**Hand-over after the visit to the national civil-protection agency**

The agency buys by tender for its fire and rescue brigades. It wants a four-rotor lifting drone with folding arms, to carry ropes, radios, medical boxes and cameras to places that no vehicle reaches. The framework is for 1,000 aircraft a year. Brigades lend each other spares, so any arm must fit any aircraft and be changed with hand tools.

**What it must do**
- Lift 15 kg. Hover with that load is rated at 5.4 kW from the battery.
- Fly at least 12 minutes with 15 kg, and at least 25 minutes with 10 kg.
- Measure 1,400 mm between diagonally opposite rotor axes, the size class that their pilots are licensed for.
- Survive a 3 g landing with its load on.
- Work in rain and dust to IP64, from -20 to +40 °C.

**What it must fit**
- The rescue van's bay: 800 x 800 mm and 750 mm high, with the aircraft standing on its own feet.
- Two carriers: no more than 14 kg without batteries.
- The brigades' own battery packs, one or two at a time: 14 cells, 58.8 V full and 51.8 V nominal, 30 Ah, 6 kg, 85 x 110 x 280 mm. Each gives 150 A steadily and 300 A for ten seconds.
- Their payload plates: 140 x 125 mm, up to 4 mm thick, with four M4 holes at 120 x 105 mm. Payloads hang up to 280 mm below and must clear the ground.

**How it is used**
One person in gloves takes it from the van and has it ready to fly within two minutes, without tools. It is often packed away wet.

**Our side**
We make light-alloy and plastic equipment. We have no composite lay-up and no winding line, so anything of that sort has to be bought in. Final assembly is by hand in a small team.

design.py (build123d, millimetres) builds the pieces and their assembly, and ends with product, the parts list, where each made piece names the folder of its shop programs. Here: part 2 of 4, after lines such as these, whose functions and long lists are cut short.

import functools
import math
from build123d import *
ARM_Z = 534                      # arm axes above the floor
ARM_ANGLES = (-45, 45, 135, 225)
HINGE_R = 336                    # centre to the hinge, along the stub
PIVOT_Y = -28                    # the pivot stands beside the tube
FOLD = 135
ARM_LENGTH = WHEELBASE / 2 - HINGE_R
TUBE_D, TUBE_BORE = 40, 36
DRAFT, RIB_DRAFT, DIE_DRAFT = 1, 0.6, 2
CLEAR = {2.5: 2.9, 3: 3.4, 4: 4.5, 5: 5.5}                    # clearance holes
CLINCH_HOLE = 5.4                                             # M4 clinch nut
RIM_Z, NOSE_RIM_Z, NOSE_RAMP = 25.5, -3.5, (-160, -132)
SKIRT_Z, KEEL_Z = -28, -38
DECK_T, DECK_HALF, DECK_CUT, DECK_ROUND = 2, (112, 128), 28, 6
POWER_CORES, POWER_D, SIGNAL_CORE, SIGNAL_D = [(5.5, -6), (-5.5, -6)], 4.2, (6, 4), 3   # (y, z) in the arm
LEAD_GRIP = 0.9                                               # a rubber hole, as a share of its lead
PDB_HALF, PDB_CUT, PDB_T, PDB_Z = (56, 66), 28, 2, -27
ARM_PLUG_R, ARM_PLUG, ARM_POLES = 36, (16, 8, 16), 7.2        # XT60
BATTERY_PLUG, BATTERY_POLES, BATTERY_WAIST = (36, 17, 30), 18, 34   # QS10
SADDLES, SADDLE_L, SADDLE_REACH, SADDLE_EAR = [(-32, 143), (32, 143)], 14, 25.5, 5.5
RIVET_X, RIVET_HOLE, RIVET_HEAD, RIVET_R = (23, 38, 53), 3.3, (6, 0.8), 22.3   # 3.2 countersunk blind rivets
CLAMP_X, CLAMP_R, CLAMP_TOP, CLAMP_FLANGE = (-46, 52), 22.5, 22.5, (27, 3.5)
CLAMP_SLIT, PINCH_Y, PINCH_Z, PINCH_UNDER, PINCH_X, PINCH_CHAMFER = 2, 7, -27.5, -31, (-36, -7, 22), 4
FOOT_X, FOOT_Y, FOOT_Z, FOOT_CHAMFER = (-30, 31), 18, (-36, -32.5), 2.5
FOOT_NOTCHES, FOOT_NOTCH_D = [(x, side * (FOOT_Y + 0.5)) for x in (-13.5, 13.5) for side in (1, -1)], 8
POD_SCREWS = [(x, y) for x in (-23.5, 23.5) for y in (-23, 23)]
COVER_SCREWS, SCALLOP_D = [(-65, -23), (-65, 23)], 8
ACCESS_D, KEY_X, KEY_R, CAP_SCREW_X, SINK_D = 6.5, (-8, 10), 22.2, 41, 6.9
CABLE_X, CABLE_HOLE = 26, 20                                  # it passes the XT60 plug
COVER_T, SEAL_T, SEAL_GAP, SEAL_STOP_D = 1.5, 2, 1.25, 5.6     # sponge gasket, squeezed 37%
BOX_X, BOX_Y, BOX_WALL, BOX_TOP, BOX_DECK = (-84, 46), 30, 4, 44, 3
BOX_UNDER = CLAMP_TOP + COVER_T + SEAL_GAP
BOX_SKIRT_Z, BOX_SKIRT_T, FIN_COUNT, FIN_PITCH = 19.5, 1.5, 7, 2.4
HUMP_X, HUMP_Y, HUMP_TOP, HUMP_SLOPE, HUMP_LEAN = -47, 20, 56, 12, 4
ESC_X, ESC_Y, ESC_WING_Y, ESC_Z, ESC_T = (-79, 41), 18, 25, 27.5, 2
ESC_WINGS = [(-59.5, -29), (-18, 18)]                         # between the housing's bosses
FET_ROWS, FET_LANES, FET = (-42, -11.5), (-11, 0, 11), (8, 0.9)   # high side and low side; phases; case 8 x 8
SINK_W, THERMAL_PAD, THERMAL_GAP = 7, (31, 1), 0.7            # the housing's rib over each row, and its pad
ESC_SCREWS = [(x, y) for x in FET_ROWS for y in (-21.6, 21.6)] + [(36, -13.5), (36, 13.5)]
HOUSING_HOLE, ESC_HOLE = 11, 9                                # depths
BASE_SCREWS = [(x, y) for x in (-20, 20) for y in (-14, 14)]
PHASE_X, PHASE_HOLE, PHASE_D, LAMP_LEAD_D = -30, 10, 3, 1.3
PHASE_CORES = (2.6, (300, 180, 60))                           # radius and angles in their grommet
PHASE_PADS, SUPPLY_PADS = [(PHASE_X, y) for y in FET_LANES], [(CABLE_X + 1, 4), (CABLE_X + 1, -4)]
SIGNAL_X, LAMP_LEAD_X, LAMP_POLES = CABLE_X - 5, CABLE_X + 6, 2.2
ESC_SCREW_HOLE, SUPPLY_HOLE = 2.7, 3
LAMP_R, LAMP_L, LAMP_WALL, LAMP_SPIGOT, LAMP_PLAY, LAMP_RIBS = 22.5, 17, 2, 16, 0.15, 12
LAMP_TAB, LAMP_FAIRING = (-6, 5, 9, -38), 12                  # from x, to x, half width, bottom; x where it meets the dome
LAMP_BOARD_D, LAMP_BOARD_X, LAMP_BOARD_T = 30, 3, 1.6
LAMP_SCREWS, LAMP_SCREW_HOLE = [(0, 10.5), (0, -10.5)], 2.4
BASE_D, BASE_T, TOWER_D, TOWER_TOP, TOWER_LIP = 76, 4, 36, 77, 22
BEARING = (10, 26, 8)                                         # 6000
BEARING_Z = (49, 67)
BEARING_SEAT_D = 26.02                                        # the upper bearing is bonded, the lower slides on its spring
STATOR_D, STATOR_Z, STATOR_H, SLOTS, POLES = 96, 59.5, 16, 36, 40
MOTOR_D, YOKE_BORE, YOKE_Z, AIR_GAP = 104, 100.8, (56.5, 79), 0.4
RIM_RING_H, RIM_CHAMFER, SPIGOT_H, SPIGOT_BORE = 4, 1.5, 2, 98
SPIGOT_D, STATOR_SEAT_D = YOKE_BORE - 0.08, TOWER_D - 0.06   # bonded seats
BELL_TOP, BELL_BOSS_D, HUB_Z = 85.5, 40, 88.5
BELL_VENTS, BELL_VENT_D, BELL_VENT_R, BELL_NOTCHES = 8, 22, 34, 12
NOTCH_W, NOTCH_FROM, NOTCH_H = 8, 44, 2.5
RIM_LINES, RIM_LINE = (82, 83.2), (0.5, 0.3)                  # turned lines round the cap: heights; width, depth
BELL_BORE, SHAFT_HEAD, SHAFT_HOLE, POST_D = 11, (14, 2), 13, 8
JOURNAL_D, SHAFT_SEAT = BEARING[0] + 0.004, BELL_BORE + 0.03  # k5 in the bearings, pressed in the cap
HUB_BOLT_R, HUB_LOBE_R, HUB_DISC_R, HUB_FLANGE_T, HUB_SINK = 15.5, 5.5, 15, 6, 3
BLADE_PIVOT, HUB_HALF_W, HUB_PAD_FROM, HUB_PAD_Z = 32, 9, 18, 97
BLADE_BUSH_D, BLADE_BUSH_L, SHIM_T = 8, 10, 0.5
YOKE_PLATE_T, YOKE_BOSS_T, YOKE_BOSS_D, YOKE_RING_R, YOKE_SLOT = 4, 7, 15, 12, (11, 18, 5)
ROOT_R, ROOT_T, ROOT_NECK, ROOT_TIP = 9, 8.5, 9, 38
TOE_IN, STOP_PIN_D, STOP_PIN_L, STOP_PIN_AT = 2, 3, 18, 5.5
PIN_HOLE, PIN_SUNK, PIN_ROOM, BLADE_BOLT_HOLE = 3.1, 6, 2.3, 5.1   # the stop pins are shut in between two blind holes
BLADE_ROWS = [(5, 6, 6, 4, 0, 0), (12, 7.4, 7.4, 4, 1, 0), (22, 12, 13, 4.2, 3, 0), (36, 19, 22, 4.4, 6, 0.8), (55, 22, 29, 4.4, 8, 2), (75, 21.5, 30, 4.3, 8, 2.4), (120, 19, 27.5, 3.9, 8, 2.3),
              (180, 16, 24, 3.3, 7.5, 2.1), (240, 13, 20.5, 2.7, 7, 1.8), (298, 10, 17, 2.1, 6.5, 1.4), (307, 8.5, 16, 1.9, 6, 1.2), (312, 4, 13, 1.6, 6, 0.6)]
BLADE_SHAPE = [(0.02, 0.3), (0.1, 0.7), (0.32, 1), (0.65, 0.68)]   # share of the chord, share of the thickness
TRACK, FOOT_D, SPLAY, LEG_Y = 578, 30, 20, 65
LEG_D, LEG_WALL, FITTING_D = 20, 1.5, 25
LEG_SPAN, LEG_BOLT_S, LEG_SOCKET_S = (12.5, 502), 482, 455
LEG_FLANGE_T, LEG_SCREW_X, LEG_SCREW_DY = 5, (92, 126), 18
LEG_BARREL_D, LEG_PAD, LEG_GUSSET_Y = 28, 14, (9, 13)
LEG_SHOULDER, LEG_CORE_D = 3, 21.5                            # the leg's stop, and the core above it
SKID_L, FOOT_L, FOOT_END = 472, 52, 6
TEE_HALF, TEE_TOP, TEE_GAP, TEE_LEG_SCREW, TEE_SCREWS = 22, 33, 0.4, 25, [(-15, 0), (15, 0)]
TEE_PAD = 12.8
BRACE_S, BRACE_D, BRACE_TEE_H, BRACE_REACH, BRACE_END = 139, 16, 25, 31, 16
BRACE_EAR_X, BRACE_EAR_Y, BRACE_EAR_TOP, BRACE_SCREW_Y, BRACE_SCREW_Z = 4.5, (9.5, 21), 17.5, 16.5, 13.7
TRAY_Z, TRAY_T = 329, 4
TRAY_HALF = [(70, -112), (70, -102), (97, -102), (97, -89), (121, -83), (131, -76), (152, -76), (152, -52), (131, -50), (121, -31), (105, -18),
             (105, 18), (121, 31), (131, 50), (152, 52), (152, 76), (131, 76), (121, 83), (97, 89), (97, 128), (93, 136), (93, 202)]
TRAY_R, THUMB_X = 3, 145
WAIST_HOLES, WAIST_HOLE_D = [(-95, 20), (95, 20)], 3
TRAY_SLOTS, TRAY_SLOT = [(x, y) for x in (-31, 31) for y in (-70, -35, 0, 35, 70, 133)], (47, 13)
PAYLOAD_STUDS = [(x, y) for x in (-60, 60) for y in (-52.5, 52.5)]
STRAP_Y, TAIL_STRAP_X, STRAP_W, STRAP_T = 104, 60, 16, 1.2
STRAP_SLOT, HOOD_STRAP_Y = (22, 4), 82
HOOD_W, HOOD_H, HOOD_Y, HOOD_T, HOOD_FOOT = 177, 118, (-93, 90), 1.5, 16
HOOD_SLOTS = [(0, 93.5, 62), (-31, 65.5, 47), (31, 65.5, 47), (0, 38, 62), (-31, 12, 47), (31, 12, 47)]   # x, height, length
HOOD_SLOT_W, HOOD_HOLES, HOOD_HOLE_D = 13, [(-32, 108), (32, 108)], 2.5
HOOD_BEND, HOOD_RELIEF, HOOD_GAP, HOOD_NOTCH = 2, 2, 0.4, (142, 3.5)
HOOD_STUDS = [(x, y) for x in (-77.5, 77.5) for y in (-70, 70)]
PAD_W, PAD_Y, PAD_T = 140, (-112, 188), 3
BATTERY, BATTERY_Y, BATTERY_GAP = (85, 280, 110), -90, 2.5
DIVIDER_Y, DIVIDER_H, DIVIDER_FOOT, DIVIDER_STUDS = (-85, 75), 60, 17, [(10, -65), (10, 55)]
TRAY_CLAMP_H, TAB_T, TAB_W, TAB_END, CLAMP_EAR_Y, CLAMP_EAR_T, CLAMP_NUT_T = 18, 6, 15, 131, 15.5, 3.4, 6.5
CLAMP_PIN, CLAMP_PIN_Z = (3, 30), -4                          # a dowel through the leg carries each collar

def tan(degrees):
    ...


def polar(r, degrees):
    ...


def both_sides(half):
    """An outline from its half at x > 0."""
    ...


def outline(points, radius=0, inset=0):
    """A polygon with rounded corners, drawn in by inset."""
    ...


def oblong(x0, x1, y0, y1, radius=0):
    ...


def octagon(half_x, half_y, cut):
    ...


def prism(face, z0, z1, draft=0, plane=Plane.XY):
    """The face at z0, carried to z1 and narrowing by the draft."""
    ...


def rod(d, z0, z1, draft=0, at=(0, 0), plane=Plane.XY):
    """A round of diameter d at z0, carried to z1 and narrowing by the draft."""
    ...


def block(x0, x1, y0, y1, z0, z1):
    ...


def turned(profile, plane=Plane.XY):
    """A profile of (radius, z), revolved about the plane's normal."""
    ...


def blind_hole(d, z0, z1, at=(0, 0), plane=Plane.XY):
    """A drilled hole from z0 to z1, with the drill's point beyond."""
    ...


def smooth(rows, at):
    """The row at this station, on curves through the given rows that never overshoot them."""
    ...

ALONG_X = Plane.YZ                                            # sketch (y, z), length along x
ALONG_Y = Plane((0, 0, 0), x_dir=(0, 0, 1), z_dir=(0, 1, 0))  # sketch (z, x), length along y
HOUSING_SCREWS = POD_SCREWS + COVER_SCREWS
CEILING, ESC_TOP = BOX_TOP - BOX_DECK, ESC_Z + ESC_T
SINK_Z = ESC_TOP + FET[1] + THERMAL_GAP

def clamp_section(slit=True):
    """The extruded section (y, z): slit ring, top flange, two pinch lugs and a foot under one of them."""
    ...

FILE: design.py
def make_motor_clamp():
    with BuildPart() as clamp:
        add(prism(clamp_section(), *CLAMP_X, plane=ALONG_X))
        add([block(CLAMP_X[0] - 1, FOOT_X[0], -20, 20, PINCH_UNDER, -50), block(FOOT_X[1], CLAMP_X[1] + 1, -20, 20, -CLAMP_R, -50)], mode=Mode.SUBTRACT)
        foot = Pos(sum(FOOT_X) / 2, 0) * outline(octagon((FOOT_X[1] - FOOT_X[0]) / 2, FOOT_Y, FOOT_CHAMFER))
        add(block(*FOOT_X, -20, 20, *FOOT_Z).cut(prism(foot, *FOOT_Z)), mode=Mode.SUBTRACT)
        add([rod(FOOT_NOTCH_D, *FOOT_Z, at=at) for at in FOOT_NOTCHES], mode=Mode.SUBTRACT)
        chamfer(clamp.edges().filter_by(Axis.Y).filter_by(lambda e: abs(e.center().Z - PINCH_UNDER) < 0.01).group_by(Axis.X)[0], PINCH_CHAMFER)
        for at in POD_SCREWS:  # the driver's way to each flange screw breaks through the ring's side
            add([rod(ACCESS_D, -CLAMP_R, CLAMP_TOP - CLAMP_FLANGE[1], at=at), rod(CLEAR[3], 0, CLAMP_TOP, at=at)], mode=Mode.SUBTRACT)
        add(rod(CABLE_HOLE, 0, CLAMP_TOP, at=(CABLE_X, 0)), mode=Mode.SUBTRACT)
        add([rod(4, -CLAMP_R, CLAMP_R, at=(0, x), plane=ALONG_Y) for x in KEY_X], mode=Mode.SUBTRACT)  # M4, for the key screws
        for x in PINCH_X:  # M3 in the far lug
            add([rod(CLEAR[3], PINCH_Y, 0, at=(PINCH_Z, x), plane=ALONG_Y), rod(3, 0, -PINCH_Y, at=(PINCH_Z, x), plane=ALONG_Y)], mode=Mode.SUBTRACT)
        for side in (1, -1):  # countersunk for the lamp cap's screws
            add(turned([(0, 0), (CLEAR[3] / 2, side * 1), (CLEAR[3] / 2, side * (CLAMP_R - (SINK_D - CLEAR[3]) / 2)), (SINK_D / 2, side * CLAMP_R), (0, side * CLAMP_R)], Plane(ALONG_Y.location * Pos(0, CAP_SCREW_X))), mode=Mode.SUBTRACT)
    return clamp.part


def housing_room():
    """The room inside the controller housing, and under its hump."""
    x0, x1 = BOX_X
    room = prism(oblong(x0 + BOX_WALL, x1 - BOX_WALL + 0.5, BOX_WALL - BOX_Y, BOX_Y - BOX_WALL, 2.5), BOX_UNDER, CEILING, DIE_DRAFT + 0.5)
    return room.fuse(hump(x0 + BOX_WALL + 0.9, HUMP_X - 2, HUMP_Y - 2.5, CEILING - 1, HUMP_TOP - 2.5))


def hump(x0, x1, half, z0, z1):
    lean = (z1 - z0) * tan(HUMP_LEAN)
    return Solid.make_loft([Pos(0, 0, z0) * oblong(x0, x1, -half, half, 2).outer_wire(),
                            Pos(0, 0, z1) * oblong(x0 + (z1 - z0) * tan(3), x1 - HUMP_SLOPE, lean - half, half - lean, 2).outer_wire()], ruled=True)


def make_controller_housing(drilled=True):
    x0, x1 = BOX_X
    with BuildPart() as housing:
        add(prism(oblong(x0, x1, -BOX_Y, BOX_Y, 4), BOX_UNDER, BOX_TOP, DRAFT))
        add(hump(x0 + 0.6, HUMP_X, HUMP_Y, BOX_TOP - 1, HUMP_TOP))
        add(housing_room(), mode=Mode.SUBTRACT)
        for side in (1, -1):
            ends = [x0 + 6, POD_SCREWS[0][0] - 5, POD_SCREWS[0][0] + 5, POD_SCREWS[2][0] - 5, POD_SCREWS[2][0] + 5, x1 - 4]
            for a, b in zip(ends[::2], ends[1::2]):  # skirts, notched at the clamp's screws
                skirt = prism(outline([(BOX_UNDER, a), (BOX_UNDER, b), (BOX_SKIRT_Z, b - 2.5), (BOX_SKIRT_Z, a + 2.5)]), side * (BOX_Y - 3), side * BOX_Y, plane=ALONG_Y)
                add(skirt & prism(outline([(side * y, z) for y, z in ((BOX_Y, BOX_UNDER), (BOX_Y - BOX_SKIRT_T, BOX_UNDER), (BOX_Y - BOX_SKIRT_T + 0.2, BOX_SKIRT_Z), (BOX_Y - 0.1, BOX_SKIRT_Z))]), x0, x1, plane=ALONG_X))
            for k in range(FIN_COUNT):  # grooves between the cooling fins
                z = BOX_UNDER + 2.4 + k * FIN_PITCH
                add(prism(outline([(side * (BOX_Y + 0.1), z - 0.8), (side * (BOX_Y + 0.1), z + 0.8), (side * (BOX_Y - 1.1), z + 0.4), (side * (BOX_Y - 1.1), z - 0.4)]), x0 + 6, x1 + 1, plane=ALONG_X), mode=Mode.SUBTRACT)
        for x, y in HOUSING_SCREWS:  # bosses, run into the wall
            boss = oblong(x - 4.5, x + 4.5, *sorted(math.copysign(v, y) for v in (abs(y) - 4.4, BOX_Y - 2.2)), 2.5)
            add(prism(boss, BOX_UNDER, CEILING + 1, -DRAFT))
            add(rod(SEAL_STOP_D, BOX_UNDER, BOX_UNDER - SEAL_GAP, DIE_DRAFT, (x, y)))  # it bears on the cover, so no screw clamps through the gasket
        # a rib comes down onto each row of transistors, and leads their heat into the finned walls
        add([prism(oblong(x - SINK_W / 2, x + SINK_W / 2, 2.6 - BOX_Y, BOX_Y - 2.6), SINK_Z, CEILING + 1, -DIE_DRAFT - 1) for x in FET_ROWS])
        add([rod(5.5, ESC_TOP, CEILING + 1, -DIE_DRAFT, at) for at in ESC_SCREWS])
        add([rod(SCALLOP_D, BOX_TOP, HUMP_TOP + 1, -DIE_DRAFT - 1, at) for at in COVER_SCREWS], mode=Mode.SUBTRACT)
        # the pilot for the motor base, which also carries the preload washer
        add(turned([(BEARING[1] / 2 - 2.6, BOX_TOP), (BEARING[1] / 2 - 0.05, BOX_TOP), (BEARING[1] / 2 - 0.25, BEARING_Z[0] - 0.6), (BEARING[1] / 2 - 2.3, BEARING_Z[0] - 0.6)]))
        add([rod(CLEAR[4], BOX_TOP, CEILING - 0.1, -DIE_DRAFT, at) for at in BASE_SCREWS] + [rod(PHASE_HOLE, BOX_TOP, CEILING - 0.1, -DIE_DRAFT, (PHASE_X, 0))], mode=Mode.SUBTRACT)
        if drilled:
            add([blind_hole(3, BOX_UNDER - SEAL_GAP, BOX_UNDER + HOUSING_HOLE, at) for at in POD_SCREWS], mode=Mode.SUBTRACT)
            add([rod(3, BOX_UNDER - SEAL_GAP, BOX_TOP, at=at) for at in COVER_SCREWS], mode=Mode.SUBTRACT)
            add([blind_hole(2.5, ESC_TOP, ESC_TOP + ESC_HOLE, at) for at in ESC_SCREWS], mode=Mode.SUBTRACT)
    return housing.part


def cover_outline(inset=0):
    return oblong(BOX_X[0] + 0.5 + inset, BOX_X[1] - 0.5 - inset, BOX_SKIRT_T + 0.3 - BOX_Y + inset, BOX_Y - BOX_SKIRT_T - 0.3 - inset, 3)


def make_controller_cover():
    with BuildPart() as cover:
        with BuildSketch():
            add(cover_outline())
            with Locations(*HOUSING_SCREWS):
                Circle(CLEAR[3] / 2, mode=Mode.SUBTRACT)
            with Locations((CABLE_X, 0)):
                Circle(CABLE_HOLE / 2, mode=Mode.SUBTRACT)
        extrude(amount=COVER_T)
    return cover.part


def make_controller_gasket():
    """Closed-cell silicone sponge: solid rubber would bend the cover away where it reaches past its screws."""
    with BuildPart() as gasket:
        with BuildSketch():
            add(cover_outline())
            add(oblong(BOX_X[0] + 4, BOX_X[1] - 4, -ESC_Y, ESC_Y, 3), mode=Mode.SUBTRACT)
            with Locations(*HOUSING_SCREWS):
                Circle(SEAL_STOP_D / 2 + 0.2, mode=Mode.SUBTRACT)
        extrude(amount=SEAL_T)
    return gasket.part


def grommet(hole, length, leads):
    """A flanged rubber plug that grips each lead, (place, diameter); its flange lies on z = 0, its neck points to -z."""
    r = hole / 2 + 0.4
    with BuildPart() as plug:
        add(turned([(0, -length), (r - 0.8, -length), (r, 1 - length), (r, 0), (r + 1.4, 0), (r + 1.4, 1), (0, 1)]))
        add([rod(LEAD_GRIP * d, -length, 1, at=at) for at, d in leads], mode=Mode.SUBTRACT)
    return plug.part


PHASE_WAYS = [polar(PHASE_CORES[0], angle) for angle in PHASE_CORES[1]]


def make_phase_grommet():
    return grommet(PHASE_HOLE, BOX_DECK + BASE_T + 1.5, [(at, PHASE_D) for at in PHASE_WAYS])


def make_cable_grommet():
    leads = [(at, POWER_D) for at in SUPPLY_PADS] + [((SIGNAL_X, 0), SIGNAL_D)] + [((LAMP_LEAD_X, side * LAMP_POLES / 2), LAMP_LEAD_D) for side in (1, -1)]
    return grommet(CABLE_HOLE, 4, [((x - CABLE_X, y), d) for (x, y), d in leads])


def make_controller_board():
    side = [(ESC_X[0], ESC_Y), *(at for a, b in ESC_WINGS for at in ((a, ESC_Y), (a, ESC_WING_Y), (b, ESC_WING_Y), (b, ESC_Y))), (ESC_X[1], ESC_Y)]
    with BuildPart() as board:
        with BuildSketch():
            add(outline(side + [(x, -y) for x, y in reversed(side)], 1))
            with Locations(*ESC_SCREWS):
                Circle(ESC_SCREW_HOLE / 2, mode=Mode.SUBTRACT)
            with Locations(*SUPPLY_PADS, *PHASE_PADS):
                Circle(SUPPLY_HOLE / 2, mode=Mode.SUBTRACT)
        extrude(amount=ESC_T)
    return board.part


def lamp_tab(inset=0):
    """The tab under the lamp, whose outer face runs up into the dome; with an inset, the room inside it."""
    x0, x1, half, bottom = LAMP_TAB
    top = -TUBE_D / 2 - 0.6 if inset else 4 - LAMP_R
    face = [(top, x0 - 1), (top, LAMP_FAIRING - 1.3 * inset), (bottom + 4, x1 + 1.5 - inset), (bottom, x1 - inset), (bottom, x0 - 1)]
    body = prism(oblong(inset - half, half - inset, bottom + inset, top, 3 - inset * 0.75), x0 if inset else 0, LAMP_FAIRING, 3)
    return body & prism(outline(face), -half, half, plane=ALONG_X)


def make_lamp_cap(drilled=True):
    """Clear dome on the clamp's end; z runs outward along the arm, y is up."""
    r, bore = TUBE_D / 2, TUBE_D / 2 - LAMP_WALL
    x0, _, half, bottom = LAMP_TAB
    with BuildPart() as cap:
        with BuildSketch(Plane.XZ):
            with BuildLine():
                Polyline((0, LAMP_L), (9, LAMP_L), (LAMP_R - 4, LAMP_L - 3), (LAMP_R - 0.8, LAMP_L - 8), (LAMP_R, 0), (r - LAMP_PLAY, 0), (r - LAMP_PLAY - 0.2, -LAMP_SPIGOT), (bore, -LAMP_SPIGOT), (bore - 0.4, 2),
                         (bore - 0.6, LAMP_L - 7), (bore - 2.5, LAMP_L - 4.5), (8.5, LAMP_L - LAMP_WALL), (0, LAMP_L - LAMP_WALL), close=True)
            make_face()
        revolve(axis=Axis.Z)
        with PolarLocations(0, LAMP_RIBS, 15):  # lens ribs
            add(prism(outline([(12, LAMP_L - 1.6), (12, LAMP_L - 0.2), (LAMP_R - 3.3, LAMP_L - 2.3), (LAMP_R + 0.1, LAMP_L - 7.6), (LAMP_R + 0.4, 0), (LAMP_R - 1.2, 0), (LAMP_R - 1.8, LAMP_L - 8), (LAMP_R - 4.5, LAMP_L - 3.6)]), -0.8, 0.8, plane=Plane.XZ)
                & prism(outline([(0.8, 0), (0.55, LAMP_L), (-0.55, LAMP_L), (-0.8, 0)]), 0, 30, plane=ALONG_X))
        add([lamp_tab(), prism(oblong(-half, half, bottom, -LAMP_R - 0.5, 3), 0, x0, 3)])  # the hollow tab that shines downward
        add(lamp_tab(LAMP_WALL), mode=Mode.SUBTRACT)
        for at in LAMP_SCREWS:
            add(rod(4.6, LAMP_BOARD_X, LAMP_L - 2, -DRAFT, at))
            add(rod(1.85, LAMP_BOARD_X, LAMP_BOARD_X + 8, RIB_DRAFT, at), mode=Mode.SUBTRACT)
        for side in (1, -1):
            pad = prism(oblong(side * (bore - 2), side * (bore + 0.5), -4, 4), -LAMP_SPIGOT, LAMP_L - 3, -RIB_DRAFT)
            add(pad & turned([(0, -LAMP_SPIGOT), (bore + 1, -LAMP_SPIGOT), (bore + 1, LAMP_L - 7), (bore - 2, LAMP_L - 3), (0, LAMP_L - 3)]))
            add(rod(8, 0, LAMP_L, -DRAFT, (side * (r + 4.1), 0)), mode=Mode.SUBTRACT)  # a flute thins the wall over each screw pad
            if drilled:  # for an M3 insert
                add(rod(4, side * (bore - 3), side * r, at=(0, CAP_SCREW_X - CLAMP_X[1]), plane=ALONG_X), mode=Mode.SUBTRACT)
    return cap.part


def make_lamp_board():
    with BuildPart() as board:
        with BuildSketch():
            Circle(LAMP_BOARD_D / 2)
            with Locations(*LAMP_SCREWS):
                Circle(LAMP_SCREW_HOLE / 2, mode=Mode.SUBTRACT)
        extrude(amount=LAMP_BOARD_T)
    return board.part


# ================================================================ motor
def tower_bore():
    seat, lip = BEARING_SEAT_D / 2, BEARING_Z[1] + BEARING[2]
    return [(seat + 0.4, BOX_TOP), (seat, BOX_TOP + 0.4), (seat, lip), (TOWER_LIP / 2, lip), (TOWER_LIP / 2, TOWER_TOP)]


def make_motor_base(stock=0):
    """Flange and bearing tower. With stock: the die casting, before it is turned and drilled."""
    top, seat, lip = BOX_TOP + BASE_T, BEARING[1] / 2, BEARING_Z[1] + BEARING[2]
    shoulder = TOWER_D / 2 + 1.2
    if stock:
        profile = [(seat - stock, BOX_TOP - stock), (BASE_D / 2 + stock, BOX_TOP - stock), (BASE_D / 2 + stock - 0.2, top), (shoulder + 0.6, top), (shoulder, STATOR_Z + stock), (TOWER_D / 2 + stock + 0.4, STATOR_Z + stock),
                   (TOWER_D / 2 + stock, TOWER_TOP), (TOWER_LIP / 2 - stock, TOWER_TOP), (TOWER_LIP / 2 - stock + 0.1, lip - stock), (seat - stock - 0.8, lip - stock)]
    else:
        profile = [(BASE_D / 2, BOX_TOP), (BASE_D / 2, top), (shoulder + 0.6, top), (shoulder, STATOR_Z), (STATOR_SEAT_D / 2, STATOR_Z), (STATOR_SEAT_D / 2, TOWER_TOP - 0.5), (STATOR_SEAT_D / 2 - 0.5, TOWER_TOP),
                   *reversed(tower_bore())]
    with BuildPart() as base:
        add(turned(profile))
        add([rod(10, top - 1, top + 4, DIE_DRAFT, at) for at in BASE_SCREWS])
        add(rod(PHASE_HOLE, top, BOX_TOP - 1, -DIE_DRAFT, (PHASE_X, 0)), mode=Mode.SUBTRACT)
        if not stock:
            add([rod(4, BOX_TOP, top + 4, at=at) for at in BASE_SCREWS], mode=Mode.SUBTRACT)
    return base.part


def make_stator():
    """Bought, wound and potted: 36 teeth, here without their coils, on a spoked carrier."""
    r = STATOR_D / 2
    with BuildPart() as stator:
        with BuildSketch(Plane.XY.offset(STATOR_Z)):
            Circle(r - 13)
            Circle(TOWER_D / 2, mode=Mode.SUBTRACT)
            with PolarLocations(26.5, 6):
                Circle(5, mode=Mode.SUBTRACT)
            with PolarLocations(0, SLOTS):
                add(outline([(r - 14, -1.7), (r - 1.8, -1.7), (r - 1.4, -3.2), (r - 0.1, -3.2), (r - 0.1, 3.2), (r - 1.4, 3.2), (r - 1.8, 1.7), (r - 14, 1.7)]))
        extrude(amount=STATOR_H)
    return stator.part


def make_winding():
    """The stator's 36 copper coils, joined at their inner ends."""
    r = STATOR_D / 2
    with BuildPart() as winding:
        with PolarLocations(0, SLOTS):
            add(block(r - 12.9, r - 2, -2.9, 2.9, STATOR_Z - 2.4, STATOR_Z + STATOR_H + 2.4).cut(block(r - 14, r, -1.7, 1.7, STATOR_Z, STATOR_Z + STATOR_H)))
        add(turned([(r - 16, STATOR_Z - 2.4), (r - 12, STATOR_Z - 2.4), (r - 12, STATOR_Z - 0.1), (r - 16, STATOR_Z - 0.1)]))
    return winding.part


def make_magnet_ring():
    """Bought with the stator: 40 magnets bonded in a steel yoke."""
    with BuildPart() as ring:
        add(turned([(YOKE_BORE / 2, YOKE_Z[0]), (MOTOR_D / 2, YOKE_Z[0]), (MOTOR_D / 2, YOKE_Z[1]), (YOKE_BORE / 2, YOKE_Z[1])]))
        with PolarLocations(0, POLES):
            add(block(STATOR_D / 2 + AIR_GAP, YOKE_BORE / 2 + 0.3, -3.1, 3.1, STATOR_Z - 0.5, STATOR_Z + STATOR_H + 0.5))
    return ring.part


def make_rim_ring():
    """The bright ring that stiffens the bell's open end; z from its shoulder."""
    r, spigot = MOTOR_D / 2, SPIGOT_D / 2
    with BuildPart() as ring:
        add(turned([(SPIGOT_BORE / 2, -RIM_RING_H), (r - RIM_CHAMFER, -RIM_RING_H), (r, RIM_CHAMFER - RIM_RING_H), (r, 0), (spigot, 0), (spigot, SPIGOT_H - 0.3), (spigot - 0.3, SPIGOT_H), (SPIGOT_BORE / 2, SPIGOT_H)]))
    return ring.part


HUB_BOLTS = [polar(HUB_BOLT_R, 45 + 90 * k) for k in range(4)]
BELL_VENT_AT = [polar(BELL_VENT_R + 1, 360 * k / BELL_VENTS) for k in range(BELL_VENTS)]
HEAD_SEAT = (SHAFT_HEAD[0] + 0.4, HUB_Z - SHAFT_HEAD[1] - 0.2)


def make_bell_cap():
    """Lightened by eight holes; its rim's notches run inward as slots, and fling the cooling air out of the bell.

    The finished bell is balanced to G6.3 with putty, inside this spigot and inside the rim ring."""
    r, spigot, under = MOTOR_D / 2, SPIGOT_D / 2, YOKE_Z[1]
    with BuildPart() as cap:
        add(turned([(BELL_BORE / 2, under), (SPIGOT_BORE / 2, under), (SPIGOT_BORE / 2, under - SPIGOT_H), (spigot - 0.3, under - SPIGOT_H), (spigot, under - SPIGOT_H + 0.3), (spigot, under), (r, under),
                    (r, BELL_TOP - 1), (r - 1, BELL_TOP), (BELL_BOSS_D / 2, BELL_TOP), (BELL_BOSS_D / 2, HUB_Z), (BELL_BORE / 2, HUB_Z)]))
        add(rod(HEAD_SEAT[0], HEAD_SEAT[1], HUB_Z), mode=Mode.SUBTRACT)
        wide, deep = RIM_LINE
        add([turned([(r - deep, z), (r + 1, z), (r + 1, z + wide), (r - deep, z + wide)]) for z in RIM_LINES], mode=Mode.SUBTRACT)
        add([rod(BELL_VENT_D, under, BELL_TOP, at=at) for at in BELL_VENT_AT], mode=Mode.SUBTRACT)
        with BuildSketch(Plane.XY.offset(under - SPIGOT_H)), PolarLocations(r, BELL_NOTCHES):
            SlotCenterToCenter(2 * (r - NOTCH_FROM), NOTCH_W)
        extrude(amount=SPIGOT_H + NOTCH_H, mode=Mode.SUBTRACT)
        add([rod(3, under, HUB_Z, at=at) for at in HUB_BOLTS], mode=Mode.SUBTRACT)
    return cap.part


def make_bell_cover():
    """The dark dish that keeps rain out of the cap's holes; z from the cap's top."""
    inner, r, high = BELL_BOSS_D / 2 + 0.1, MOTOR_D / 2 - 1.2, HUB_Z - BELL_TOP - 0.2
    with BuildPart() as cover:
        add(turned([(inner, 0), (inner + 2, 0), (inner + 2.2, high - 1.5), (r - 8, 0), (r, 0), (r - 0.3, 1), (r - 8, 1.5), (inner + 2, high), (inner, high)]))
    return cover.part


SHAFT_FOOT, SHAFT_TOP = BEARING_Z[0] + 0.3, HUB_PAD_Z + BLADE_BUSH_L + YOKE_PLATE_T


def shaft_profile():
    """Journal, seat, head and post. The rotor's lift bears under the head, so no press fit carries it."""
    r, seat, head, neck, post = JOURNAL_D / 2, SHAFT_SEAT / 2, SHAFT_HEAD[0] / 2, HEAD_SEAT[1], POST_D / 2 - 0.03
    return [(r - 0.4, SHAFT_FOOT), (r, SHAFT_FOOT + 0.4), (r, YOKE_Z[1] + 0.3), (seat, YOKE_Z[1] + 1.3), (seat, neck), (head, neck), (head, neck + SHAFT_HEAD[1]),
            (post, neck + SHAFT_HEAD[1]), (post, SHAFT_TOP - 0.5), (post - 0.5, SHAFT_TOP)]


def make_motor_shaft():
    with BuildPart() as shaft:
        add(turned([(0, SHAFT_FOOT), *shaft_profile(), (0, SHAFT_TOP)]))
        add(blind_hole(4, SHAFT_FOOT, SHAFT_FOOT + SHAFT_HOLE), mode=Mode.SUBTRACT)
    return shaft.part


SPACER = (10.2, 14, BEARING_Z[1] - BEARING_Z[0] - BEARING[2])


def make_bearing_spacer():
    return washer(*SPACER)


BELL_SPACER = (*SPACER[:2], YOKE_Z[1] - BEARING_Z[1] - BEARING[2])


def make_bell_spacer():
    return washer(*BELL_SPACER)


# ================================================================ propeller
BLADE_PIVOTS = [(0, BLADE_PIVOT), (0, -BLADE_PIVOT)]
_pin = Vector(STOP_PIN_AT, ROOT_R + STOP_PIN_D / 2).rotate(Axis.Z, TOE_IN)
STOP_PINS = [(sx * _pin.X, sy * (BLADE_PIVOT - _pin.Y)) for sx in (1, -1) for sy in (1, -1)]


def hub_outline(ring, lobes=False):
    with BuildSketch() as sketch:
        SlotCenterToCenter(2 * BLADE_PIVOT, 2 * HUB_HALF_W, rotation=90)
        Circle(ring)
        if lobes:
            with Locations(*HUB_BOLTS):
                Circle(HUB_LOBE_R)
        fillet([v for v in sketch.vertices() if abs(v.Y) < BLADE_PIVOT - 1 and sketch.face().is_inside(Vector(v) * 0.99) and abs(v.Y) > 0.1 and min(math.dist((v.X, v.Y), (x, y)) for x, y in HUB_BOLTS) < 7
                and (not lobes or abs(Vector(v).length - ring) < 0.01 or abs(abs(v.X) - HUB_HALF_W) < 0.01)], 3.2)
    return sketch.face()


def make_hub():
    """The lower plate, bolted to the bell; z from its underside."""
    top = HUB_PAD_Z - HUB_Z
    with BuildPart() as hub:
        add(prism(hub_outline(HUB_DISC_R, lobes=True), 0, top))
        add(block(-30, 30, -HUB_PAD_FROM, HUB_PAD_FROM, HUB_FLANGE_T, top), mode=Mode.SUBTRACT)
        add([rod(POST_D, 0, top)] + [rod(5, 0, top, at=at) for at in BLADE_PIVOTS] + [rod(PIN_HOLE, top - PIN_SUNK, top, at=at) for at in STOP_PINS], mode=Mode.SUBTRACT)
        for at in HUB_BOLTS:
            add([rod(CLEAR[3], 0, top, at=at), rod(6, HUB_FLANGE_T - HUB_SINK, top, at=at)], mode=Mode.SUBTRACT)
    return hub.part

def make_hub_plate():
    """The upper plate; z from its underside."""
    y0, y1, width = YOKE_SLOT
    with BuildPart() as plate:
        add(prism(hub_outline(YOKE_RING_R), 0, YOKE_PLATE_T))
        add([rod(YOKE_BOSS_D, 0, YOKE_BOSS_T, at=at) for at in BLADE_PIVOTS])
        with BuildSketch():
            with Locations((0, (y0 + y1) / 2), (0, -(y0 + y1) / 2)):
                SlotCenterToCenter(y1 - y0, width, rotation=90)
            Circle(POST_D / 2)
            with Locations(*BLADE_PIVOTS):
                Circle(BLADE_BOLT_HOLE / 2)
        extrude(amount=YOKE_BOSS_T, mode=Mode.SUBTRACT)
        add([rod(PIN_HOLE, 0, PIN_ROOM, at=at) for at in STOP_PINS], mode=Mode.SUBTRACT)
    return plate.part


BLADE_STATIONS = [5, 9, 13, 18, 24, 31, 39, 48, 58, 72, 90, 115, 145, 180, 215, 250, 275, 292, 301, 307, 310, 312]


def blade_chord(station):
    """A station's plane, with x along the chord from the nose toward the tail, and its sizes."""
    _, lead, trail, thick, angle, arch = smooth(BLADE_ROWS, station)
    return Plane((station, 0, 0), x_dir=(0, *polar(1, -angle)), z_dir=(1, 0, 0)), lead, trail, thick, arch


def blade_section(station):
    plane, lead, trail, thick, arch = blade_chord(station)
    top, under = ([(u * (lead + trail) - lead, 4 * u * (1 - u) * arch + side * (0.4 + share * (thick - 0.8) * t)) for u, t in BLADE_SHAPE] for side, share in ((1, 0.85), (-1, 0.15)))
    nose, tail = [(-lead, 0.4), (-lead, -0.4)], [(trail, 0.4), (trail, -0.4)]
    knots = [0, 0.06, 0.17, 0.38, 0.68, 1]
    curves = [Edge.make_spline([Vector(p) for p in (a, *middle, b)], parameters=knots) for a, middle, b in zip(nose, (top, under), tail)]
    return plane * Wire([curves[0], Edge.make_line(*tail), curves[1], Edge.make_line(*nose)])


@functools.cache
def make_blade_cw():
    """Along +x from its pivot; seen from above it turns clockwise. Blades are weighed and fitted in pairs whose moments match within 5 g mm."""
    with BuildSketch() as root:
        Circle(ROOT_R)
        add(outline(both_sides([(ROOT_R, 0), (ROOT_R, ROOT_NECK), (1.5, ROOT_TIP)])).rotate(Axis.Z, -90))
    with BuildPart() as blade:
        add([prism(root.face(), 0, side * ROOT_T / 2, DRAFT) for side in (1, -1)])
        add(prism(outline([(-10, -ROOT_T), (ROOT_NECK, -ROOT_T), (ROOT_NECK, -ROOT_T / 2), (ROOT_TIP + 1, -0.5), (ROOT_TIP + 1, 3.4), (ROOT_NECK, ROOT_T / 2), (ROOT_NECK, ROOT_T), (-10, ROOT_T)]), -20, 20, plane=Plane.XZ), mode=Mode.INTERSECT)
        add(Solid.make_loft([blade_section(station) for station in BLADE_STATIONS]))
        add(prism(outline([(6.3, -6), (25, -1.5), (25, 1.5), (6.3, 6)], 1), -ROOT_T / 2, 0.3, DIE_DRAFT), mode=Mode.SUBTRACT)  # cored from below
        add(rod(BLADE_BUSH_D + 0.15, -ROOT_T, ROOT_T), mode=Mode.SUBTRACT)
    return blade.part


def make_blade_ccw():  # mirrored on the left and right arms, so that neighbouring rotors turn against each other
    with BuildPart() as blade:
        add(make_blade_cw().mirror(Plane.XZ))
    return blade.part


BLADE_BUSH = (5.2, BLADE_BUSH_D - 0.05, BLADE_BUSH_L)


def make_blade_bush():
    return washer(*BLADE_BUSH)


# ================================================================ landing gear (z along the leg, x outward, y along the skid)
LEG_FRAME = Pos(TRACK / 2, 0, FOOT_D / 2) * Rot(0, -SPLAY, 0)
SEAT_D = LEG_D + 0.1


def leg_s(height):
    return (height - FOOT_D / 2) / math.cos(math.radians(SPLAY))


def level(height):
    """A level plane at this height above the floor, as the leg sees it; its origin lies under the body's centre line."""
    return Plane(LEG_FRAME.inverse() * Pos(0, 0, height))


def tube(d, z0, z1, holes=()):
    with BuildPart() as piece:
        add(rod(d, z0, z1))
        add(rod(d - 2 * LEG_WALL, z0, z1), mode=Mode.SUBTRACT)
        for hole in holes:
            add(hole, mode=Mode.SUBTRACT)
    return piece.part


def make_leg():
    across = [rod(d, -LEG_D, LEG_D, at=(0, s), plane=ALONG_X) for d, s in ((CLEAR[3], TEE_LEG_SCREW), (CLEAR[4], LEG_BOLT_S))]
    return tube(LEG_D, *LEG_SPAN, [*across, rod(CLAMP_PIN[0], -LEG_D, LEG_D, at=(TRAY_CLAMP_S + CLAMP_PIN_Z, 0), plane=ALONG_Y)])


SKID_HOLES = [side * LEG_Y + y for side in (-1, 1) for y, _ in TEE_SCREWS]


def make_skid():
    return tube(LEG_D, -SKID_L / 2, SKID_L / 2, [rod(CLEAR[3], -LEG_D, LEG_D, at=(0, z), plane=ALONG_X) for z in SKID_HOLES])


def make_brace():
    half = LEG_Y - BRACE_END
    return tube(BRACE_D, -half, half)


def make_skid_cap():
    """z from the skid's end, outward."""
    r, bore, mouth = FOOT_D / 2, LEG_D / 2 - 0.2, FOOT_END - FOOT_L
    grooves = [p for z in (-24, -11) for p in ((r, z - 0.9), (r - 0.8, z - 0.4), (r - 0.8, z + 0.4), (r, z + 0.9))]
    with BuildPart() as cap:
        add(turned([(0, 0), (bore, 0), (bore, mouth + 1), (bore + 0.7, mouth), (r - 1.8, mouth), (r, mouth + 14), *grooves, (r, FOOT_END - 7), (r - 1.2, FOOT_END - 2.5), (r - 4, FOOT_END), (0, FOOT_END)]))
    return cap.part


def make_tee_half():
    """Two of them close round a leg and the skid, drawn shut by three bolts through the tubes."""
    r = FITTING_D / 2
    screws = [(0, TEE_LEG_SCREW)] + TEE_SCREWS
    with BuildPart() as tee:
        add(turned([(0, -TEE_HALF - 1), (r, -TEE_HALF), (r, TEE_HALF), (0, TEE_HALF + 1)], ALONG_Y).rotate(Axis.Y, -90))
        add(turned([(0, 0), (r - 0.3, 0), (r - 0.3, TEE_TOP), (0, TEE_TOP + 1)]).rotate(Axis.Z, 180))
        add(prism(outline(both_sides([(TEE_HALF - 2, 5), (TEE_HALF - 2, 13), (11, TEE_TOP - 9)])), 0, 2.6, DIE_DRAFT, ALONG_X))
        add([rod(7.2, 8, TEE_PAD, DIE_DRAFT, at, ALONG_X) for at in screws])
        add(block(-20, TEE_GAP, -40, 40, -40, 40), mode=Mode.SUBTRACT)
        add(rod(LEG_D, -30, 30, plane=ALONG_Y), mode=Mode.SUBTRACT)
        add(turned([(0, LEG_SPAN[0] - 0.4), (LEG_D / 2, LEG_SPAN[0]), (LEG_D / 2, 40), (0, 40)]).rotate(Axis.Z, 180), mode=Mode.SUBTRACT)
        add([rod(CLEAR[3], 0, 20, at=at, plane=ALONG_X) for at in screws], mode=Mode.SUBTRACT)
    return tee.part


BRACE_PAD = BRACE_EAR_X - BRACE_SCREW_Z * tan(RIB_DRAFT)
BRACE_SCREWS = [(BRACE_SCREW_Y, side * BRACE_SCREW_Z) for side in (1, -1)]


def make_brace_tee(drilled=True):
    """A slit sleeve on the leg with a socket toward +y; two screws through its ears close both."""
    half, top = BRACE_TEE_H / 2, BRACE_EAR_TOP
    with BuildPart() as tee:
        add([rod(FITTING_D, 0, side * half, DRAFT) for side in (1, -1)])
        add(rod(BRACE_D + 4.6, 0, BRACE_REACH, plane=ALONG_Y))
        add([prism(oblong(-BRACE_EAR_X, BRACE_EAR_X, *BRACE_EAR_Y, 1), 0, side * top, RIB_DRAFT) for side in (1, -1)])
        add(rod(BRACE_D - 2, 0, BRACE_REACH, -DRAFT, plane=ALONG_Y), mode=Mode.SUBTRACT)  # cored through to the leg
        if drilled:
            add([rod(LEG_D, -top, top), blind_hole(BRACE_D, BRACE_REACH, BRACE_END, plane=ALONG_Y)], mode=Mode.SUBTRACT)
            add([rod(CLEAR[3], -20, 20, at=at, plane=ALONG_X) for at in BRACE_SCREWS], mode=Mode.SUBTRACT)
        else:
            add([rod(LEG_D - 0.8, 0, side * top, -DRAFT) for side in (1, -1)], mode=Mode.SUBTRACT)
        add(prism(outline([(-0.6, 0), (-0.9, top), (0.9, top), (0.6, 0), (0.9, -top), (-0.9, -top)]), 0, -BRACE_REACH, plane=Plane.XZ), mode=Mode.SUBTRACT)
    return tee.part


def leg_prism(x0, x1, y0, y1, height, z0, z1, radius=2):
    """A level rectangle at this height, seen along the leg, and carried from z0 to z1 with draft."""
    a, b = (level(height).from_local_coords((x, 0, 0)).X for x in (x0, x1))
    return prism(oblong(a, b, y0, y1, radius), z0, z1, DRAFT)


def slab(low, high):
    """What lies between two heights above the floor, as the leg sees it."""
    return block(0, TRACK, -50, 50, 0, high - low).moved(level(low).location)


LEG_FLANGE_TOP = ARM_Z + KEEL_Z
LEG_FLANGE_HOLES = [(x, dy) for x in LEG_SCREW_X for dy in (-LEG_SCREW_DY, LEG_SCREW_DY)]


def make_leg_socket(drilled=True):
    """A landing bends the leg outward: two gussets take that pull from the barrel to the inner screws."""
    under, top = LEG_FLANGE_TOP - LEG_FLANGE_T, leg_s(LEG_FLANGE_TOP) + 14
    x0, x1 = LEG_SCREW_X[0] - 9, LEG_SCREW_X[1] + 7
    toe, pad = level(under).from_local_coords((x0 + 3, 0, 0)), LEG_PAD + (top - LEG_BOLT_S) * tan(RIB_DRAFT)
    gusset = prism(outline([(0, LEG_SOCKET_S + 3), (-10, LEG_SOCKET_S + 3), (toe.X, toe.Z - 8), (toe.X - 0.5, top), (0, top)]), -LEG_D, LEG_D, plane=Plane.XZ)
    with BuildPart() as socket:
        add(rod(LEG_BARREL_D, top, LEG_SOCKET_S, RIB_DRAFT))
        add([gusset & prism(oblong(-40, 5, *sorted(side * y for y in LEG_GUSSET_Y)), top, LEG_SOCKET_S, RIB_DRAFT) for side in (1, -1)])
        add(prism(oblong(-pad, pad, -5, 5), top, LEG_BOLT_S - 5, RIB_DRAFT))  # pads for the bolt's head and its nut
        add(slab(0, LEG_FLANGE_TOP - 1), mode=Mode.INTERSECT)
        add(leg_prism(x0, x1, -LEG_SCREW_DY - 6, LEG_SCREW_DY + 6, LEG_FLANGE_TOP, top, top - 35, 5) & slab(under, LEG_FLANGE_TOP))
        add([rod(LEG_D - 3, LEG_SPAN[1] - 1, top, -DRAFT), rod(LEG_CORE_D, LEG_SPAN[1] + LEG_SHOULDER, top, -DRAFT)], mode=Mode.SUBTRACT)
        if drilled:
            add([blind_hole(SEAT_D, LEG_SOCKET_S, LEG_SPAN[1]), rod(CLEAR[4], -LEG_PAD - 1, LEG_PAD + 1, at=(0, LEG_BOLT_S), plane=ALONG_X)], mode=Mode.SUBTRACT)
            add([rod(CLEAR[4], -1, LEG_FLANGE_T + 1, at=at, plane=level(under)) for at in LEG_FLANGE_HOLES], mode=Mode.SUBTRACT)
        else:
            add(rod(SEAT_D - 0.4, LEG_SOCKET_S, LEG_SPAN[1], RIB_DRAFT), mode=Mode.SUBTRACT)
    return socket.part


# ================================================================ battery tray
TRAY_CLAMP_S = leg_s(TRAY_Z) + TRAY_CLAMP_H / 2 + 3
CLAMP_EARS = [(side * CLAMP_EAR_Y, 1) for side in (-1, 1)]
CLAMP_LOW = -TRAY_CLAMP_H / 2 - 5
CLAMP_NUT_PAD = CLAMP_NUT_T - (CLAMP_EARS[0][1] - CLAMP_LOW) * tan(RIB_DRAFT)


def clamp_half(thick):
    """Half a collar with two ears, toward +x; the gap lets the screws draw it onto the leg."""
    with BuildSketch() as section:
        Circle(FITTING_D / 2 + 0.6)
        add(oblong(-thick, thick, -CLAMP_EAR_Y - 4.8, CLAMP_EAR_Y + 4.8))
        add(oblong(-20, TEE_GAP - 0.2, -30, 30), mode=Mode.SUBTRACT)
    return section.face()


def pin_seat():
    """The dowel lies between the halves, which shut it in."""
    d, length = CLAMP_PIN
    return rod(d, -length / 2 - 0.3, length / 2 + 0.3, at=(CLAMP_PIN_Z, 0), plane=ALONG_Y)


def make_clamp_cap():
    half = TRAY_CLAMP_H / 2
    with BuildPart() as cap:
        add(prism(clamp_half(CLAMP_EAR_T), -half, half))
        add(prism(outline([(TEE_GAP, -half), (15, 15 * tan(DRAFT) - half), (15, half - 15 * tan(DRAFT)), (TEE_GAP, half)]), -30, 30, plane=Plane.XZ), mode=Mode.INTERSECT)
        add(rod(LEG_D, -half, half).rotate(Axis.Z, 180), mode=Mode.SUBTRACT)
        add([pin_seat(), *(rod(CLEAR[3], 0, 20, at=at, plane=ALONG_X) for at in CLAMP_EARS)], mode=Mode.SUBTRACT)
    return cap.part


TAB_PLANE = Plane(Pos(0, 0, -TRAY_CLAMP_S) * level(TRAY_Z).location)


def make_tray_clamp(drilled=True):
    """The inner half, with the level tab on which the tray hangs; z from the collar's middle."""
    half, low = TRAY_CLAMP_H / 2, CLAMP_LOW
    end, slot_x = (TAB_PLANE.from_local_coords((x, 0, TAB_T / 2)).X for x in (TAB_END, THUMB_X - 3))
    with BuildSketch() as slot:  # the slot takes up the legs' scatter
        with Locations((slot_x, 0)):
            SlotCenterToCenter(9, CLEAR[4])
    with BuildPart() as clamp:
        add(prism(clamp_half(CLAMP_NUT_T), low, half, RIB_DRAFT).rotate(Axis.Z, 180))
        add(prism(oblong(end, -5, -TAB_W / 2, TAB_W / 2, 3), low, half + 5, DRAFT) & block(0, TRACK, -50, 50, -5, TAB_T).moved(TAB_PLANE.location))
        add(block(0, TRACK, -50, 50, -30, 0).moved(TAB_PLANE.location), mode=Mode.SUBTRACT)
        add([rod(LEG_D, low, half), prism(slot.face(), half + 5, low, DRAFT), pin_seat()], mode=Mode.SUBTRACT)
        if drilled:
            add([rod(CLEAR[3], 0, -20, at=at, plane=ALONG_X) for at in CLAMP_EARS], mode=Mode.SUBTRACT)
    return clamp.part


THUMB_AT = [(sx * THUMB_X, sy * LEG_Y) for sx in (1, -1) for sy in (1, -1)]
PACK_X, PACK_END, PACK_TOP = (BATTERY_GAP + BATTERY[0]) / 2, BATTERY_Y + BATTERY[1], PAD_T + BATTERY[2]
STRAP_SLOTS = [(side * (PACK_X + BATTERY[0] / 2 + STRAP_SLOT[1] / 2), STRAP_Y) for side in (-1, 0, 1)]
TAIL_SLOTS = [(side * TAIL_STRAP_X, PACK_END + STRAP_T - STRAP_SLOT[1] / 2) for side in (-1, 1)]
HOOD_STRAP_SLOTS = [(x, HOOD_STRAP_Y) for x, _ in TAIL_SLOTS]


def make_tray_plate():
    with BuildPart() as plate:
        with BuildSketch():
            add(outline(both_sides(TRAY_HALF), TRAY_R))
            with Locations(*TRAY_SLOTS):
                SlotOverall(*TRAY_SLOT, mode=Mode.SUBTRACT)
            with Locations(*STRAP_SLOTS):
                SlotOverall(*STRAP_SLOT, rotation=90, mode=Mode.SUBTRACT)
            with Locations(*TAIL_SLOTS):
                SlotOverall(*STRAP_SLOT, mode=Mode.SUBTRACT)
            with Locations(*WAIST_HOLES):
                Circle(WAIST_HOLE_D / 2, mode=Mode.SUBTRACT)
            with Locations(*THUMB_AT):
                Circle(CLINCH_HOLE / 2, mode=Mode.SUBTRACT)
            with Locations(*HOOD_STUDS):
                Circle(CLEAR[3] / 2, mode=Mode.SUBTRACT)
            with Locations(*PAYLOAD_STUDS):  # M4 clinch studs, flush under the packs
                Circle(4 / 2, mode=Mode.SUBTRACT)
        extrude(amount=TRAY_T)
    return plate.part


def make_battery_hood():
    """One sheet: top, slotted front, and two sides with feet turned inward; z from the tray."""
    half, (y0, y1), outer = HOOD_W / 2, HOOD_Y, HOOD_BEND + HOOD_T
    relief = outer + HOOD_RELIEF
    with BuildSketch() as across:
        add(oblong(-half, half, 0, HOOD_H, outer))
        add([oblong(HOOD_T - half, half - HOOD_T, HOOD_T, HOOD_H - HOOD_T, HOOD_BEND), oblong(HOOD_FOOT - half, half - HOOD_FOOT, -1, 5)], mode=Mode.SUBTRACT)
    with BuildSketch() as front:
        add(oblong(y0, y0 + 20, -10, HOOD_H, outer))
        add([oblong(y0 + HOOD_T, y0 + 30, -20, HOOD_H - HOOD_T, HOOD_BEND), oblong(y0 + relief, y0 + 30, 0, HOOD_H + 1), oblong(y0 - 1, y0 + 30, -20, HOOD_GAP)], mode=Mode.SUBTRACT)
    with BuildPart() as hood:
        add(prism(across.face(), -y1, -y0 - relief, plane=Plane.XZ))
        add(prism(front.face(), outer - half, half - outer, plane=ALONG_X))
        add(block(-half, half, y0, y0 + HOOD_T, HOOD_GAP, HOOD_H - relief))
        add([block(side * half, side * (half - HOOD_T), y0 + HOOD_T + HOOD_GAP, y0 + relief, relief, HOOD_H - relief) for side in (1, -1)])
        with BuildSketch(Plane.XZ.offset(-y0)):
            for x, z, length in HOOD_SLOTS:
                with Locations((x, z)):
                    SlotOverall(length, HOOD_SLOT_W)
            with Locations(*HOOD_HOLES):
                Circle(HOOD_HOLE_D / 2)
            Rectangle(HOOD_NOTCH[0], 2 * HOOD_NOTCH[1])
        extrude(amount=-HOOD_T, mode=Mode.SUBTRACT)
        add([rod(3, 0, HOOD_T, at=at) for at in HOOD_STUDS], mode=Mode.SUBTRACT)  # M3 clinch studs
        with BuildSketch(Plane.XY.offset(HOOD_H)):
            with Locations(*HOOD_STRAP_SLOTS):
                SlotOverall(*STRAP_SLOT)
            with Locations(*DIVIDER_STUDS):
                Circle(CLEAR[3] / 2)
        extrude(amount=-HOOD_T, mode=Mode.SUBTRACT)
    return hood.part


def make_battery_divider():
    """An angle under the hood's top: each pack has a bay of its own, also when it flies alone; z from the hood's underside."""
    left, right = -HOOD_T / 2, HOOD_T / 2
    with BuildSketch() as section:
        add(oblong(left, 2 * DIVIDER_FOOT, -2 * DIVIDER_H, 0, HOOD_BEND + HOOD_T))
        add(oblong(right, 3 * DIVIDER_FOOT, -3 * DIVIDER_H, -HOOD_T, HOOD_BEND), mode=Mode.SUBTRACT)
        add(oblong(left, DIVIDER_FOOT, -DIVIDER_H, 0), mode=Mode.INTERSECT)
    with BuildPart() as divider:
        add(prism(section.face(), -DIVIDER_Y[1], -DIVIDER_Y[0], plane=Plane.XZ))
        fillet(divider.edges().filter_by(Axis.X).group_by(Axis.Z)[0], DIVIDER_H / 4)
        add([rod(3, -HOOD_T, 0, at=at) for at in DIVIDER_STUDS], mode=Mode.SUBTRACT)  # M3 clinch studs
    return divider.part


def make_battery_pad():
    with BuildPart() as pad:
        with BuildSketch():
            add(oblong(-PAD_W / 2, PAD_W / 2, *PAD_Y, TRAY_R))
            with Locations(*TRAY_SLOTS):
                SlotOverall(*TRAY_SLOT, mode=Mode.SUBTRACT)
            with Locations(STRAP_SLOTS[1]):
                SlotOverall(*STRAP_SLOT, rotation=90, mode=Mode.SUBTRACT)
        extrude(amount=PAD_T)
    return pad.part


# ================================================================ bought parts
def washer(bore, outside, thick):
    with BuildPart() as part:
        with BuildSketch():
            Circle(outside / 2)
            Circle(bore / 2, mode=Mode.SUBTRACT)
        extrude(amount=thick)
    return part.part


@functools.cache
def screw(kind, d, length):
    """ISO 4762 socket cap, ISO 7380 button, ISO 10642 countersunk, ISO 4026 set screw, pan-head tapping, or knurled thumb screw."""
    r = d / 2
    if kind == "cap":
        head = {2.5: 4.5, 3: 5.5, 4: 7, 5: 8.5}[d] / 2
        top, profile = d, [(r, 0), (head, 0), (head, 0.9 * d), (0.9 * head, d)]
    elif kind == "button":
        top, profile = 0.55 * d, [(r, 0), (0.95 * d, 0), (0.95 * d, 0.08 * d), (0.75 * d, 0.33 * d), (0.4 * d, 0.55 * d)]
    elif kind == "sunk":
        top, profile = 0, [(r, -0.62 * d), (1.12 * d, 0)]
    elif kind == "set":
        top, profile = 0, [(r, 0)]
    elif kind == "tapping":
        top, profile = 0.83 * d, [(r, 0), (0.95 * d, 0), (0.95 * d, 0.48 * d), (0.62 * d, 0.83 * d)]
    else:
        top, profile = 11, [(r, 0), (4.5, 0), (4.5, 10.5), (4, 11)]
    tip = [(0.3, -length), (r, 0.8 * d - length)] if kind == "tapping" else [(0.77 * r, -length), (r, 0.12 * d - length)]
    with BuildPart() as part:
        add(turned([(0, -length), *tip, *profile, (0, top)]))
        if kind != "thumb":
            with BuildSketch(Plane.XY.offset(top)):
                RegularPolygon({"cap": 0.41, "set": 0.25}.get(kind, 0.31) * d, 6, major_radius=False)
            extrude(amount=-0.4 * d, mode=Mode.SUBTRACT)
    return part.part


@functools.cache
def locknut(d):
    """ISO 10511."""
    flats, hexagon, high = {3: (5.5, 2.4, 4), 4: (7, 3.2, 5), 5: (8, 4.7, 6.2)}[d]
    with BuildPart() as nut:
        with BuildSketch():
            RegularPolygon(flats / 2, 6, major_radius=False)
        extrude(amount=hexagon)
        add(rod(0.94 * flats, hexagon, high, 14))
        add(rod(d, 0, high), mode=Mode.SUBTRACT)
    return nut.part


def insert(d, length, seat=None):
    """As it sits melted into its hole."""
    with BuildPart() as part:
        add(rod(seat or d + 1, -length, 0))
        add(rod(d, -length, 0), mode=Mode.SUBTRACT)
    return part.part


def blind_rivet():
    """3.2, countersunk, as set through leaf and tube."""
    (head, sunk), r, grip = RIVET_HEAD, RIVET_HOLE / 2, RIVET_R - TUBE_BORE / 2 + 0.1
    with BuildPart() as rivet:
        add(turned([(0.9, 0), (head / 2, 0), (r, -sunk), (r, -grip), (2.3, -grip - 0.2), (2.3, -grip - 1.6), (r, -grip - 3), (0.9, -grip - 3)]))
    return rivet.part


def disc_spring(bore, outside, thick, high):
    with BuildPart() as spring:
        add(turned([(bore / 2, 0), (outside / 2, high - thick), (outside / 2, high), (bore / 2, thick)]))
    return spring.part


def clinch_nut():
    """M4."""
    with BuildPart() as nut:
        add(turned([(2, -0.9), (CLINCH_HOLE / 2, -0.9), (CLINCH_HOLE / 2, 0), (3.95, 0), (3.95, 2), (2, 2)]))
    return nut.part


def clinch_stud(d, length):
    with BuildPart() as stud:
        add(turned([(0, 0), (d / 2, 0), (d / 2, length - 0.12 * d), (0.385 * d, length), (0, length)]))
    return stud.part


def o_ring(bore, cord):
    with BuildPart() as ring:
        Torus((bore + cord) / 2, cord / 2)
    return ring.part


def dowel(d, length):
    with BuildPart() as pin:
        add(turned([(0, 0), (d / 2 - 0.3, 0), (d / 2, 0.3), (d / 2, length - 0.3), (d / 2 - 0.3, length), (0, length)]))
    return pin.part


def case(size, radius=3, ports=(), fan=False):
    """A boxed module on z = 0; ports are the sockets for its plugs: (x, y) on its side."""
    length, width, high = size
    with BuildPart() as module:
        add(prism(oblong(-length / 2, length / 2, -width / 2, width / 2, radius), 0, high))
        chamfer(module.edges().group_by(Axis.Z)[-1], 1)
        for x, y in ports:
            with Locations((x, y, high / 2)):
                Box(*((4, 9) if abs(x) == length / 2 else (9, 4)), 5, mode=Mode.SUBTRACT)
        if fan:
            add(prism(oblong(-15, 15, -15, 15, 3), high, high + 7))
            add(rod(28, high + 1, high + 7), mode=Mode.SUBTRACT)
            add(rod(12, high, high + 6.5))
            with PolarLocations(0, 7):
                add(block(5, 13, -0.5, 0.5, high, high + 6))
    return module.part


def plate(length, width, thick):
    with BuildPart() as part:
        add(block(-length / 2, length / 2, -width / 2, width / 2, 0, thick))
    return part.part


def membrane(d, thick):
    with BuildPart() as part:
        add(rod(d, 0, thick))
    return part.part


def connector(length, width, high, socket, waist=0):
    """A keyed two-pole power connector along z: the socket's mouth, or the plug's shoulder, lies at z = 0."""
    x, y, end = length / 2, width / 2, -high if socket else high
    nose = outline([(2 - x, 1 - y), (x - 3.5, 1 - y), (x - 1.5, 2.5 - y), (x - 1.5, y - 2.5), (x - 3.5, y - 1), (2 - x, y - 1)], inset=0.02 * socket)
    with BuildPart() as part:
        add(prism(oblong(-x, x, -y, y, HOOD_BEND if waist else 0), 0, end))
        if waist:  # the finger grips in its narrow sides
            grip = [end / 2 + side * (SADDLE_L / 2 + 0.1) for side in (1, -1)]
            add(block(-x, x, -y, y, *grip).cut(prism(oblong(-waist / 2, waist / 2, -y, y, HOOD_BEND), *grip)), mode=Mode.SUBTRACT)
        add(prism(nose, 0, -7), mode=Mode.SUBTRACT if socket else Mode.ADD)
    return part.part


def socket_cap():
    """It is stretched over the mouth of the socket that a single pack leaves free; it hangs from z = 0."""
    length, width, _ = BATTERY_PLUG
    with BuildPart() as cap:
        add(prism(oblong(-length / 2 - 1, length / 2 + 1, -width - 2, 0, 3), -4, 4, plane=Plane.XZ))
        add(prism(oblong(0.3 - length / 2, length / 2 - 0.3, -width - 0.7, -1.3, 2), -4, 2.5, plane=Plane.XZ), mode=Mode.SUBTRACT)
    return cap.part


def strap_loop(x0, x1, z0, z1):
    """A strap's section, drawn tight round this rectangle."""
    return oblong(x0 - STRAP_T, x1 + STRAP_T, z0 - STRAP_T, z1 + STRAP_T, STRAP_T).cut(oblong(x0, x1, z0, z1))


def make_strap():
    """A hook-and-loop strap round one pack and through the tray; z from the tray's top."""
    with BuildPart() as strap:
        with BuildSketch(Plane.XZ):
            add(strap_loop(-BATTERY[0] / 2, BATTERY[0] / 2, -TRAY_T, PACK_TOP))
        extrude(amount=STRAP_W / 2, both=True)
    return strap.part


def make_tail_strap():
    """From the hood's top, over a pack's rear face, to the tray's tail: it holds the pack against the hood's front."""
    hood, rear = HOOD_H - HOOD_T, PACK_END + STRAP_T
    with BuildPart() as strap:
        with BuildSketch(Plane.YZ):
            add([strap_loop(HOOD_STRAP_Y + STRAP_SLOT[1] / 2, HOOD_Y[1], hood, HOOD_H), strap_loop(rear, TRAY_HALF[-1][1], -TRAY_T, 0)])
            add(outline([(HOOD_Y[1], hood - STRAP_T), (PACK_END, PACK_TOP), (PACK_END, 0), (rear, 0), (rear, PACK_TOP + STRAP_T), (HOOD_Y[1], hood)]))
        extrude(amount=STRAP_W / 2, both=True)
    return strap.part


# ================================================================ places
X, Y, Z = Vector(1, 0, 0), Vector(0, 1, 0), Vector(0, 0, 1)
FLOOR = Location()
BODY = Pos(0, 0, ARM_Z)
TRAY = Pos(0, 0, TRAY_Z)
STUBS = [BODY * Rot(0, 0, angle) for angle in ARM_ANGLES]
HINGES = [stub * Pos(HINGE_R, 0, 0) for stub in STUBS]
ARMS = [hinge * Pos(0, PIVOT_Y, 0) * Rot(0, 0, -FOLD) * Pos(0, -PIVOT_Y, 0) for hinge in HINGES]   # front, right, rear, left
PODS = [arm * Pos(ARM_LENGTH, 0, 0) for arm in ARMS]
LAMPS = [pod * Pos(CLAMP_X[1], 0, 0) * ALONG_X.location for pod in PODS]
GEARS = [Rot(0, 0, turn) * LEG_FRAME for turn in (0, 180)]
LEGS = [gear * Pos(0, side * LEG_Y, 0) for gear in GEARS for side in (-1, 1)]
BLADE_Z = HUB_PAD_Z + SHIM_T + ROOT_T / 2
PLATE_Z = HUB_PAD_Z + BLADE_BUSH_L
BLADES = [Pos(x, y, BLADE_Z) * Rot(0, 0, 180 + math.copysign(TOE_IN, y)) for x, y in BLADE_PIVOTS]
DECK_TOP, PDB_TOP = RIM_Z + DECK_T, PDB_Z + PDB_T
ARM_PLUG_AT = Pos(ARM_PLUG_R, 0, PDB_TOP + ARM_PLUG[1] / 2) * ALONG_X.location
BATTERY_PLUG_Z = KEEL_Z - BATTERY_PLUG[1] / 2
BATTERY_PLUG_AT = [Pos(x, y + BATTERY_PLUG[2] / 2, BATTERY_PLUG_Z) * Rot(-90, 0, 0) for x, y in SADDLES]
HINGE_WAYS = (Z, -Z, Y, -Y)
